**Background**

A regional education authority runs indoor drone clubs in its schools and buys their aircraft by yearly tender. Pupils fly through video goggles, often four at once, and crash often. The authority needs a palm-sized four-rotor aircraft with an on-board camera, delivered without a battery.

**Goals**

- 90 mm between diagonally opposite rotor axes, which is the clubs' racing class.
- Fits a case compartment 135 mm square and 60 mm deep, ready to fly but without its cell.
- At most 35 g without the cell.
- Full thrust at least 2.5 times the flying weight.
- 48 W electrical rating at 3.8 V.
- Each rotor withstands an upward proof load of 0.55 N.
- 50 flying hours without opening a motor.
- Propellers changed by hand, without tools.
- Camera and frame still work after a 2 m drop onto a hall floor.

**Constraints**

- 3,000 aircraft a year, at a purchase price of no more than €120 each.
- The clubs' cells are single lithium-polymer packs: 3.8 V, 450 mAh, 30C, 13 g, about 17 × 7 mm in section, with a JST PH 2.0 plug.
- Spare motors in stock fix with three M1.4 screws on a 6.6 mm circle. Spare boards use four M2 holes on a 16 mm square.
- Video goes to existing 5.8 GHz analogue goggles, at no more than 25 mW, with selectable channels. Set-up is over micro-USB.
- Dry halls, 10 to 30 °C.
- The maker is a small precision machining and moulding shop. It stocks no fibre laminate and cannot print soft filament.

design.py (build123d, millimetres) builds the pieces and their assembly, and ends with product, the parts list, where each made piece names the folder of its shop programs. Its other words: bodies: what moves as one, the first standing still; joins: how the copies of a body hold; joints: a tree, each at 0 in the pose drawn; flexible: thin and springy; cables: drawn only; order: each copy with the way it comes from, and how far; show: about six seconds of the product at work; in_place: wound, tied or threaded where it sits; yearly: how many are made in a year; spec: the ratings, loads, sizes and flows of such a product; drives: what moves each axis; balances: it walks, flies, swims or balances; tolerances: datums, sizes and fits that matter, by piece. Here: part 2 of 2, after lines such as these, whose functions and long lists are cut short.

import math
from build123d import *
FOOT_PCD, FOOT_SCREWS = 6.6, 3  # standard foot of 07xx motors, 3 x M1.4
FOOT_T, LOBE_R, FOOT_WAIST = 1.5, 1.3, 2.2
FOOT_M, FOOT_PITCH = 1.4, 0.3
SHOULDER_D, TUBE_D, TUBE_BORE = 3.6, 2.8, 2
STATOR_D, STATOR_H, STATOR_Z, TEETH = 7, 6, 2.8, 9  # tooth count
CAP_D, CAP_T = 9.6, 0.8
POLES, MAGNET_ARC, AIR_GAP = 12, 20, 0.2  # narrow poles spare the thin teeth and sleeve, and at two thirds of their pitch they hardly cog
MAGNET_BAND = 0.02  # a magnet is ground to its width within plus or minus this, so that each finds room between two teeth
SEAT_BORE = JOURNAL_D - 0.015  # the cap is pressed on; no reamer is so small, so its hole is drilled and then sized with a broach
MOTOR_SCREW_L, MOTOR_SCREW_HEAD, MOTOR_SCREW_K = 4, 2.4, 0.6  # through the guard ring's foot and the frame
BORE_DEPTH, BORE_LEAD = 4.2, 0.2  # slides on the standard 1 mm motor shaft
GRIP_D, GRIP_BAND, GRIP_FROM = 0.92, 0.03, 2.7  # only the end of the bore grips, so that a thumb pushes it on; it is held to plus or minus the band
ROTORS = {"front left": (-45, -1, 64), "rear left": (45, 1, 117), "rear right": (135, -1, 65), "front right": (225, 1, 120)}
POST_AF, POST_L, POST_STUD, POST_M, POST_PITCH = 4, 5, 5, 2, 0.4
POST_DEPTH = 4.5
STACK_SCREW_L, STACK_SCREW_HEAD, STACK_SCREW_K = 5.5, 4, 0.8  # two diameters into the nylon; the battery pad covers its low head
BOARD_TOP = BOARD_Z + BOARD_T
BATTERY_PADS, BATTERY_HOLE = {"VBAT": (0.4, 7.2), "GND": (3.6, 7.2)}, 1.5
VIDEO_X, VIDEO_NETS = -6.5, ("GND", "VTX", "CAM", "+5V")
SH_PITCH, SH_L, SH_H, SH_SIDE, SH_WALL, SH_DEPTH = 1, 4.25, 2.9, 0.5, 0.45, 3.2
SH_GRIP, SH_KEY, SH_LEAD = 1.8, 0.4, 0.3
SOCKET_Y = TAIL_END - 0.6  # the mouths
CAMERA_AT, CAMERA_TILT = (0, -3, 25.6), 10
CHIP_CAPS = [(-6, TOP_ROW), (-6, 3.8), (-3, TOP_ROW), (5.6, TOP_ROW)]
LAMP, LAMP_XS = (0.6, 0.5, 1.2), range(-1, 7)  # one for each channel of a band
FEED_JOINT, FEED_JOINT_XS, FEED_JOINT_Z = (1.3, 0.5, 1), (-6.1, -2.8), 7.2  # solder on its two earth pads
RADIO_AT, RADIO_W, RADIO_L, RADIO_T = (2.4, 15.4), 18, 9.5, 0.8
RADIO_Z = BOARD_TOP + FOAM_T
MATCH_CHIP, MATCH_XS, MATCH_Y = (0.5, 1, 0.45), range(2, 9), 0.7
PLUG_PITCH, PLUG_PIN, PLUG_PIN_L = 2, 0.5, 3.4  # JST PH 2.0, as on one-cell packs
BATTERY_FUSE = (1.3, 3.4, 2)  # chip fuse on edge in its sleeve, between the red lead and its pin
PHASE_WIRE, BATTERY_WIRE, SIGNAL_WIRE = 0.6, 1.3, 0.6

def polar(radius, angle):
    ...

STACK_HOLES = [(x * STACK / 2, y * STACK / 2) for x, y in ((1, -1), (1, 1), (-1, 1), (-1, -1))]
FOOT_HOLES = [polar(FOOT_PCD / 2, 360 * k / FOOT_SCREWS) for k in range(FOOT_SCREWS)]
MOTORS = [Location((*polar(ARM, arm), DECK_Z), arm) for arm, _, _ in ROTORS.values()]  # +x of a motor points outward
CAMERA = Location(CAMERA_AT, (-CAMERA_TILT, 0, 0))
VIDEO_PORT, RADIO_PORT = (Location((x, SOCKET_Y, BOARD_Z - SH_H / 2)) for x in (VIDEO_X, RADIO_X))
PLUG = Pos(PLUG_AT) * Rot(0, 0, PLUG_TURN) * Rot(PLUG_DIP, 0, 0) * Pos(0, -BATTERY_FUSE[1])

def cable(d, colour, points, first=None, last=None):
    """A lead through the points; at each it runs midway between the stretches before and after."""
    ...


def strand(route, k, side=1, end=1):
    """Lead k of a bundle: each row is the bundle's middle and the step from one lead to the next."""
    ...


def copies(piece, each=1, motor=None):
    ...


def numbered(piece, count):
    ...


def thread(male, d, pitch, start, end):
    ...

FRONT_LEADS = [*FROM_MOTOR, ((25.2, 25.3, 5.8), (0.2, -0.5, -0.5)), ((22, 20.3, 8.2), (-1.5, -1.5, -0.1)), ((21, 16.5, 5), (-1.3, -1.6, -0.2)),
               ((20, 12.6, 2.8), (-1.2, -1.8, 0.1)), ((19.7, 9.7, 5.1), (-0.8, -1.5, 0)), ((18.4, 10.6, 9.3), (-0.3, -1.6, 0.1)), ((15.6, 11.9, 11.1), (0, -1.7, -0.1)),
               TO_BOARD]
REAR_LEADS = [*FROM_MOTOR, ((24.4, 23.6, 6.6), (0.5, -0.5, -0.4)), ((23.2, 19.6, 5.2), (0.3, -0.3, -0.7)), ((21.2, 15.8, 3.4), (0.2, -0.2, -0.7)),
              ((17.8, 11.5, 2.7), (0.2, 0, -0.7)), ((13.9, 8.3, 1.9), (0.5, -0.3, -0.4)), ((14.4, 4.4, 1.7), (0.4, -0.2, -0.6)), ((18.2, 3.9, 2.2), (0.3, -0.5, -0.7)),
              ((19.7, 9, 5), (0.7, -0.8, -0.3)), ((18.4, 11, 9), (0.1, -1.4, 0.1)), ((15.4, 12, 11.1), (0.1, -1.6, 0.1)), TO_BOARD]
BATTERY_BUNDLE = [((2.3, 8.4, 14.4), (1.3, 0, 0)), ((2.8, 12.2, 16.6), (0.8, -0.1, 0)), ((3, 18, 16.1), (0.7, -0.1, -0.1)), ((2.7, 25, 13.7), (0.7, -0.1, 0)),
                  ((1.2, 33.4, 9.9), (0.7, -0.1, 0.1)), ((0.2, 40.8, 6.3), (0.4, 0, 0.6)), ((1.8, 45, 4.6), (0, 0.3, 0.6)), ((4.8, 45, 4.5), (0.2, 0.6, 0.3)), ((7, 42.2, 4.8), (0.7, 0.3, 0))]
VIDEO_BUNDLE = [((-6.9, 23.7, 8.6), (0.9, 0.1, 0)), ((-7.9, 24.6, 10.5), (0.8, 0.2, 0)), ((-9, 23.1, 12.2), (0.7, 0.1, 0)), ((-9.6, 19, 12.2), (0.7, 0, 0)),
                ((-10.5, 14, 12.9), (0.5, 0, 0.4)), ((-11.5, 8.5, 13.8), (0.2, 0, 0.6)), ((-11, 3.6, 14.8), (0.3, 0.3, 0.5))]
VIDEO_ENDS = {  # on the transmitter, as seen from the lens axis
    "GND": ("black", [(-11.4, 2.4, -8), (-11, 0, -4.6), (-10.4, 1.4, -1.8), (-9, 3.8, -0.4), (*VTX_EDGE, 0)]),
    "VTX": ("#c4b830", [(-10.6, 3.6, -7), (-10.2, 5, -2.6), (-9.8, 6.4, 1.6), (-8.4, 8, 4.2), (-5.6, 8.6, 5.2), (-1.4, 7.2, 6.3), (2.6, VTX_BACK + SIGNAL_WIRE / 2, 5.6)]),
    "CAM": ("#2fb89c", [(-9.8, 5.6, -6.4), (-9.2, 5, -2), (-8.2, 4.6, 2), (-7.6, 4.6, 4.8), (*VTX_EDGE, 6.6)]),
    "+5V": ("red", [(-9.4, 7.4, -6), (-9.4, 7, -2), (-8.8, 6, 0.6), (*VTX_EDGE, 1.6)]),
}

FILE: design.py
RADIO_LOOP_R = (RADIO_Z + RADIO_T / 2 - RADIO_PORT.position.Z) / 2  # the receiver's leads loop round the end of the tail
RADIO_LOOP = [*((SH_GRIP + y, RADIO_LOOP_R + z) for y, z in (polar(RADIO_LOOP_R, angle) for angle in range(-90, 91, 45))), (RADIO_AT[1] + RADIO_L / 2 - SOCKET_Y, 2 * RADIO_LOOP_R)]
# A quarter wave at 2.4 GHz; its tip is glued to the rear right arm, out of the propeller's reach
AERIAL = [(-5.6, 18.6, RADIO_Z + RADIO_T + SIGNAL_WIRE / 2), (-9, 18.4, 14.4), (-12.4, 16.4, 11.4), (-13.8, 16, 7.4), (-16.4, 17.4, 5.2), (-19.6, 20.4, 4.9), (-22.8, 24.4, 4.8), (-25, 28.6, 4.8)]
UPWARD, DOWNWARD, REARWARD, FORWARD = [0, 0, 1], [0, 0, -1], [0, 1, 0], [0, -1, 0]

CAMERA_UNIT = "FPV camera module 600 TVL with 5.8 GHz 25 mW 48-channel video transmitter and dipole, 3.3 to 5 V 0.25 A"
RADIO_UNIT = "radio receiver module 2.4 GHz, 8 channels, SBUS, 5 V 0.04 A"
STATOR_UNIT = f"frameless brushless outrunner motor 0706, wound stator, {TEETH} teeth for {POLES} poles, 0.2 mm laminations, 7 turns of 0.15 mm wire in delta, 15000 KV, 3.8 V 5 A"
PLUG_UNIT = "keyed wire-to-wire plug JST PH 2.0, 2 solid pins, on 22 AWG leads, the red one with a 15 A chip fuse in a sleeve glued to the plug"
CAMERA_PARTS = {  # count, material, finish, grams
    "Camera board": (1, "FR4", "#262624 plastic", 0.42),
    "Image sensor": (1, "glass", "#303848 plastic", 0.04),
    "Lens mount": (1, "ABS", "#1e1e20 plastic", 0.2),
    "Lens barrel": (1, "ABS", "#26282e plastic", 0.35),
    "Lens glass": (1, "glass", "#59606e plastic", 0.2),
    "Chip capacitor": (len(CHIP_CAPS), "ceramic", "#b08c50 plastic", 0.005),
    "Camera resistor": (1, "ceramic", "#c8c4b8 plastic", 0.001),
    "Camera crystal": (1, "steel", "stainless steel", 0.03),
    "Pin header": (2, "PA6", "black plastic", 0.04),
    "Transmitter board": (1, "FR4", "#262624 plastic", 0.45),
    "Channel lamp": (len(LAMP_XS), "epoxy", "#e4e0d0 plastic", 0.002),
    "Aerial filter": (1, "ceramic", "#48484c plastic", 0.01),
    "Aerial joint": (len(FEED_JOINT_XS), "solder", "tin", 0.004),
    "Transmitter shield": (1, "nickel silver", "stainless steel", 0.35),
    "Channel switch": (1, "steel", "stainless steel", 0.03),
    "Channel button": (1, "PA6", "#48484c plastic", 0.003),
    "Transmitter socket": (1, "PA6", "#e6d6b4 plastic", 0.02),
    "Antenna stem": (1, "copper", "copper", 0.2),
    "Antenna tube": (1, "brass", "brass", 0.16),
    "Antenna radiator": (1, "copper", "copper", 0.03),
    "Antenna sleeve": (1, "polyolefin", "#38383a plastic", 0.1),
}
RADIO_PARTS = {"Receiver": (1, "FR4", "#262624 plastic", 0.7), "Receiver part": (len(MATCH_XS), "ceramic", "#c8c4b8 plastic", 0.001), "Bind button": (1, "steel", "stainless steel", 0.04)}
PLUG_PARTS = {"Plug housing": (1, "PA6", "white plastic", 0.11), "Plug pin": (2, "brass", "tin", 0.04), "Battery fuse": (1, "ceramic", "black plastic", 0.03)}
NYLON_POST = {"bought": f"male-female hexagon standoff M{POST_M}x{POST_L}+{POST_STUD}, {POST_AF} across flats, black nylon", "material": "PA6", "finish": "#26262a plastic", "grams": 0.08,
              "threads": [thread(True, POST_M, POST_PITCH, POST_L, POST_L + POST_STUD), thread(False, POST_M, POST_PITCH, 0, POST_DEPTH)]}
PROPELLERS = ["Propeller CW-1", "Propeller CCW-1", "Propeller CW-2", "Propeller CCW-2"]
TORQUE_PER_AMP, RATED_AMPS, PEAK_AMPS, FREE_RPM = 0.00064, 3, 4, 57000  # the controllers hold the peak to 4 A, so that an aged propeller doesn't slip


def unit(name, parts):
    return {piece: {"bought": name, "material": material, "finish": finish, "grams": grams} for piece, (_, material, finish, grams) in parts.items()}


def unit_copies(parts):
    return [copy for piece, (count, *_) in parts.items() for copy in numbered(piece, count)]


def sh_part(name, grams):
    return {"bought": name, "material": "PA6", "finish": "#e6d6b4 plastic", "grams": grams}


def arc_magnet(pole):
    return {"bought": f"neodymium arc magnet N52H (120 C), 9.2 x 7.4 x {STATOR_H}, {MAGNET_ARC} degrees, width +-{MAGNET_BAND}, {pole} pole inside", "material": "neodymium", "finish": "nickel", "grams": 0.057}


def magnets(m):
    return [copy for piece in ("North magnet", "South magnet") for copy in copies(piece, POLES // 2, m)]


def motor_steps(m):
    base, sleeve, cap, shaft, clip, stator, winding = (copies(p, motor=m) for p in ("Motor base", "Rotor sleeve", "Rotor cap", "Shaft", "Shaft clip", "Stator", "Winding"))
    bushes, washers, (_, _, blades) = copies("Bush", 2, m), copies("Thrust washer", 2, m), list(ROTORS.values())[m]
    # once its glue has set, the bell is balanced on a mandrel with a dab of putty, which isn't drawn
    bell = [{"put": sleeve}, {"put": cap, "from": UPWARD, "travel": 4}, *({"put": copies(f"{pole} magnet", POLES // 2, m), "from": DOWNWARD, "travel": 9} for pole in ("North", "South"))]
    return [
        {"group": f"bell {m + 1}", "steps": bell},
        {"group": f"motor {m + 1}", "steps": [
            {"put": base},
            {"put": bushes[:1], "from": DOWNWARD, "travel": 4},
            {"put": bushes[1:], "from": UPWARD, "travel": 4},
            {"put": stator + winding, "from": UPWARD, "travel": 10},
            {"put": shaft, "from": DOWNWARD, "travel": 18},
            {"put": washers[:1], "from": DOWNWARD, "travel": 3},
            {"put": clip, "from": [*polar(-1, blades), 0], "travel": 7},
            {"put": washers[1:], "from": UPWARD, "travel": 8},
            # The shaft stands on an anvil, with the feeler in place, and the press stops when the cap lands on the upper washer: no size of the stack enters the end play
            {"put": [f"@bell {m + 1}"], "from": UPWARD, "travel": 15},
        ]},
        {"put": [f"@motor {m + 1}"], "from": UPWARD, "travel": 12},
        {"put": copies("Guard ring", motor=m), "from": DOWNWARD, "travel": 22},
        {"put": copies("Motor screw", FOOT_SCREWS, m), "from": DOWNWARD, "travel": 6},
    ]


def spin(degrees):
    return {name: sense * degrees for name, (_, sense, _) in ROTORS.items()}


product = {
    "name": "Micro brushless FPV quadcopter",
    "yearly": 3000,
    "pieces": {
        "Frame": {"folder": "frame", "material": "aluminium 7075-T6", "finish": "black anodised"},
        "Motor base": {"folder": "motor_base", "material": "aluminium 6061-T6", "finish": "aluminium",
                       "threads": [{"male": False, "d": FOOT_M, "pitch": FOOT_PITCH, "from": [*hole, 0], "to": [*hole, FOOT_T]} for hole in FOOT_HOLES]},
        "Rotor sleeve": {"folder": "rotor_sleeve", "material": "free-cutting steel 11SMnPb30", "finish": "nickel"},
        "Rotor cap": {"folder": "rotor_cap", "material": "aluminium 6061-T6", "finish": "black anodised"},
        "Shaft": {"folder": "shaft", "material": "stainless steel 420", "finish": "stainless steel"},
        "Propeller CW": {"folder": "propeller_cw", "material": "PA6", "finish": "#37383b plastic"},
        "Propeller CCW": {"folder": "propeller_ccw", "material": "PA6", "finish": "#37383b plastic"},
        "Guard ring": {"folder": "guard_ring", "material": "PA6", "finish": "#37383b plastic"},
        "Flight board": {"folder": "flight_board", "material": "FR4", "finish": "#222422 plastic"},
        "Camera holder": {"folder": "camera_holder", "material": "TPU", "finish": "#28282a plastic", "flexible": True},  # 95 Shore A
        "Receiver pad": {"folder": "receiver_pad", "material": "foam", "finish": "black foam"},
        "Battery pad": {"folder": "battery_pad", "material": "foam", "finish": "black foam"},
        "Stator": {"bought": STATOR_UNIT, "material": "electrical steel", "finish": "steel", "grams": 0.75},
        "Winding": {"bought": STATOR_UNIT, "material": "copper", "finish": "copper", "grams": 0.3},
        "North magnet": arc_magnet("north"),
        "South magnet": arc_magnet("south"),
        "Bush": {"bought": "flanged sintered bronze bush 1 x 2 x 1.8", "material": "sintered bronze", "finish": "bronze", "grams": 0.033},
        "Thrust washer": {"bought": "brass shim washer 1.1 x 2.2 x 0.4", "material": "brass", "finish": "brass", "grams": 0.01},
        "Shaft clip": {"bought": "E-clip DIN 6799 size 0.8", "material": "spring steel", "finish": "blackened steel", "grams": 0.003},
        "Motor screw": {"bought": f"pan head screw M{FOOT_M}x{MOTOR_SCREW_L}, cross recess, with locking patch", "material": "steel", "finish": "blackened steel", "grams": 0.055,
                        "threads": [thread(True, FOOT_M, FOOT_PITCH, 0, -MOTOR_SCREW_L)]},
        "Stack screw": {"bought": f"wafer head screw M{POST_M}x{STACK_SCREW_L}, cross recess", "material": "steel", "finish": "blackened steel", "grams": 0.18,
                        "threads": [thread(True, POST_M, POST_PITCH, 0, -STACK_SCREW_L)]},
        "Lower post": NYLON_POST,
        "Upper post": NYLON_POST,
        "Camera socket": sh_part("board socket JST SM04B-SRSS-TB", 0.09),
        "Camera plug": sh_part("keyed lead plug JST SHR-04V-S", 0.05),
        "Receiver socket": sh_part("board socket JST SM03B-SRSS-TB", 0.08),
        "Receiver plug": sh_part("keyed lead plug JST SHR-03V-S", 0.04),
        "Battery band": {"bought": "silicone band, 13 across, 1 mm round cord, 50 Shore A", "material": "silicone", "finish": "black rubber", "grams": 0.04},
        **unit(CAMERA_UNIT, CAMERA_PARTS),
        **unit(RADIO_UNIT, RADIO_PARTS),
        **unit(PLUG_UNIT, PLUG_PARTS),
    },
    "bodies": {
        "frame": ["Frame-1"],
        # the thrust washers are free on the shaft and are counted to the rotor
        **{f"{name} rotor": [PROPELLERS[m], *magnets(m), *copies("Thrust washer", 2, m), *(copies(p, motor=m)[0] for p in ("Rotor sleeve", "Rotor cap", "Shaft", "Shaft clip"))] for m, name in enumerate(ROTORS)},
    },
    "joins": [
        *[[bush, f"Motor base-{m + 1}", "press"] for m in range(len(ROTORS)) for bush in copies("Bush", 2, m)],
        *[[*pair, "glue"] for pair in zip(copies("Stator"), copies("Motor base"))],
        *[[magnet, f"Rotor sleeve-{m + 1}", "glue"] for m in range(len(ROTORS)) for magnet in magnets(m)],
        *[[*pair, "glue"] for pair in zip(copies("Rotor cap"), copies("Rotor sleeve"))],
        *[[*pair, "press"] for pair in zip(copies("Shaft"), copies("Rotor cap"))],
        *[[*pair, "snap"] for pair in zip(copies("Shaft clip"), copies("Shaft"))],
        *[[*pair, "press"] for pair in zip(PROPELLERS, copies("Shaft"))],
        ["Transmitter shield-1", "Camera holder-1", "snap"],
        *[["Camera holder-1", post, "press"] for post in numbered("Upper post", len(STACK_HOLES))],
        *[[f"{name} socket-1", "Flight board-1", "solder"] for name in ("Camera", "Receiver")],
        *[[f"{name} plug-1", f"{name} socket-1", "press"] for name in ("Camera", "Receiver")],
        ["Receiver pad-1", "Flight board-1", "glue"],  # both pads are self-adhesive
        ["Receiver-1", "Receiver pad-1", "glue"],
        ["Battery pad-1", "Frame-1", "glue"],
        ["Battery fuse-1", "Plug housing-1", "glue"],  # its sleeve; the fuse keeps the red lead's pin in
        ["Battery band-1", "Frame-1", "tie"],  # hooked on and held by its own stretch
    ],
    "joints": [{"name": name, "type": "hinge", "on": "frame", "moves": f"{name} rotor", "at": list(at.position), "axis": UPWARD} for name, at in zip(ROTORS, MOTORS)],
    "drives": [{"joint": name, "by": [f"Stator-{m + 1}", f"Rotor sleeve-{m + 1}"], "rated": TORQUE_PER_AMP * RATED_AMPS, "peak": TORQUE_PER_AMP * PEAK_AMPS, "speed": 6 * FREE_RPM, "brake": False}
               for m, name in enumerate(ROTORS)],
    "balances": True,
    "tolerances": {
        "Motor base": {"features": [{"at": [0, 0, FOOT_T], "d": TUBE_BORE, "size": "H6"}]},
        "Rotor cap": {"features": [{"at": [0, 0, CAP_T], "d": SEAT_BORE, "size": "H6"}]},
        **{f"Propeller {hand}": {"features": [{"at": [0, 0, (GRIP_FROM + BORE_DEPTH) / 2], "d": GRIP_D, "size": [-GRIP_BAND, GRIP_BAND]}]} for hand in ("CW", "CCW")},
    },
    # Rails:
    #   VBAT, 3.8 V (4.35 full), 13 A: from the one-cell pack (not supplied) through the plug and two thin-walled 22 AWG leads to the flight board's planes.
    #     A 15 A fuse sits in the red lead at the plug. The small plug carries full throttle for seconds only (a flight averages about 4 A), so after 3 s above 1.5 A in a motor,
    #     or at 85 C, the processor holds each motor to 1.5 A for 10 s; the board measures the cell and warns when it is low.
    #   +5V, 0.45 A: step-up converter on the board, or USB through a 1 A diode, for the camera unit (0.25 A), the receiver (0.04 A) and the 3.3 V regulator.
    #   +3V3, 0.15 A: linear regulator, for the processor, the inertial sensor, the overlay chip and the four motor controllers with their level shifters.
    # Each motor: its own three half-bridges on the board, their upper gates driven through a level shifter, and three black leads; back-EMF is sensed on the same leads, so no encoder or brake.
    #   It hovers on 0.9 A. Full throttle is 3 A, 29,000 rpm and 0.33 N of thrust; held there it warms by 90 K at most, which its 120 C magnets bear.
    #   The controller holds the peak to 4 A, which flows for milliseconds, while it spins up from a hover; at lower speeds it limits the duty.
    # Camera unit, on the four-pin socket: red +5V, black ground, green video to the overlay chip, yellow video back to the transmitter.
    # Receiver, on the three-pin socket: +5V, ground and SBUS to the processor. Stop: the radio's arming switch or loss of signal shuts the bridges; the plug isolates.
    "cables": [
        *[cable(PHASE_WIRE, "black", strand(route, k, side, end), (-side, -end, 0)) for route, end in ((FRONT_LEADS, -1), (REAR_LEADS, 1)) for side in (1, -1) for k in (-1, 0, 1)],
        *[cable(BATTERY_WIRE, colour, [(*pad, BOARD_TOP), *strand(BATTERY_BUNDLE, k), (PLUG * Pos(k * PLUG_PITCH / 2, end)).position], UPWARD, (PLUG * Pos(0, -1)).position - PLUG.position)
          for colour, k, end, pad in zip(("#d8262c", "black"), (-1, 1), (BATTERY_FUSE[1], 0), BATTERY_PADS.values())],  # the red lead ends at its fuse
        *[cable(SIGNAL_WIRE, VIDEO_ENDS[net][0], [(VIDEO_PORT * Pos(k * SH_PITCH, SH_GRIP)).position, *strand(VIDEO_BUNDLE, k), *((CAMERA * Pos(p)).position for p in VIDEO_ENDS[net][1])], REARWARD)
          for k, net in zip((-1.5, -0.5, 0.5, 1.5), VIDEO_NETS)],
        *[cable(SIGNAL_WIRE, colour, [(RADIO_PORT * Pos(k * SH_PITCH, y, z)).position for y, z in RADIO_LOOP], REARWARD, FORWARD) for k, colour in zip((-1, 0, 1), ("red", "black", "white"))],
        cable(SIGNAL_WIRE, "black", AERIAL),
    ],
    "order": [
        {"put": ["Frame-1"]},
        *[step for m in range(len(ROTORS)) for step in motor_steps(m)],
        {"put": numbered("Lower post", 4), "from": UPWARD, "travel": 8},
        {"put": numbered("Stack screw", 4), "from": DOWNWARD, "travel": 8},
        {"put": ["Battery pad-1"], "from": DOWNWARD, "travel": 5},
        {"group": "board", "steps": [{"put": ["Flight board-1"]}, {"put": ["Camera socket-1", "Receiver socket-1"], "from": DOWNWARD, "travel": 4}]},
        {"put": ["@board"], "from": UPWARD, "travel": 12},
        {"put": numbered("Upper post", 4), "from": UPWARD, "travel": 8},
        {"put": unit_copies(PLUG_PARTS), "from": REARWARD, "travel": 15},  # its leads and the motors' are soldered now, while the board lies open
        {"put": ["Receiver pad-1"], "from": UPWARD, "travel": 8},
        {"put": unit_copies(RADIO_PARTS), "from": UPWARD, "travel": 15},
        {"put": ["Camera holder-1"], "from": UPWARD, "travel": 8},
        {"put": unit_copies(CAMERA_PARTS), "from": [0, *polar(1, 90 - CAMERA_TILT)], "travel": 12},
        {"put": ["Camera plug-1", "Receiver plug-1"], "from": REARWARD, "travel": 6},
        {"put": ["Battery band-1"], "in_place": "wound"},  # stretched from hook to hook
        {"put": PROPELLERS, "from": UPWARD, "travel": 8},
    ],
    "show": [{"move": spin(360), "seconds": 1.5}, {"move": spin(3960), "seconds": 3.5, "steady": True}, {"move": spin(4320), "seconds": 1}],
    "spec": {
        "grams": 33,
        "size": [None, None, 54],
        "volts": 3.8,
        "watts": 48,
        "loads": [{"on": propeller, "newtons": 0.55, "way": UPWARD} for propeller in PROPELLERS],  # a proof load, 1.7 times the thrust at full throttle
    },
}
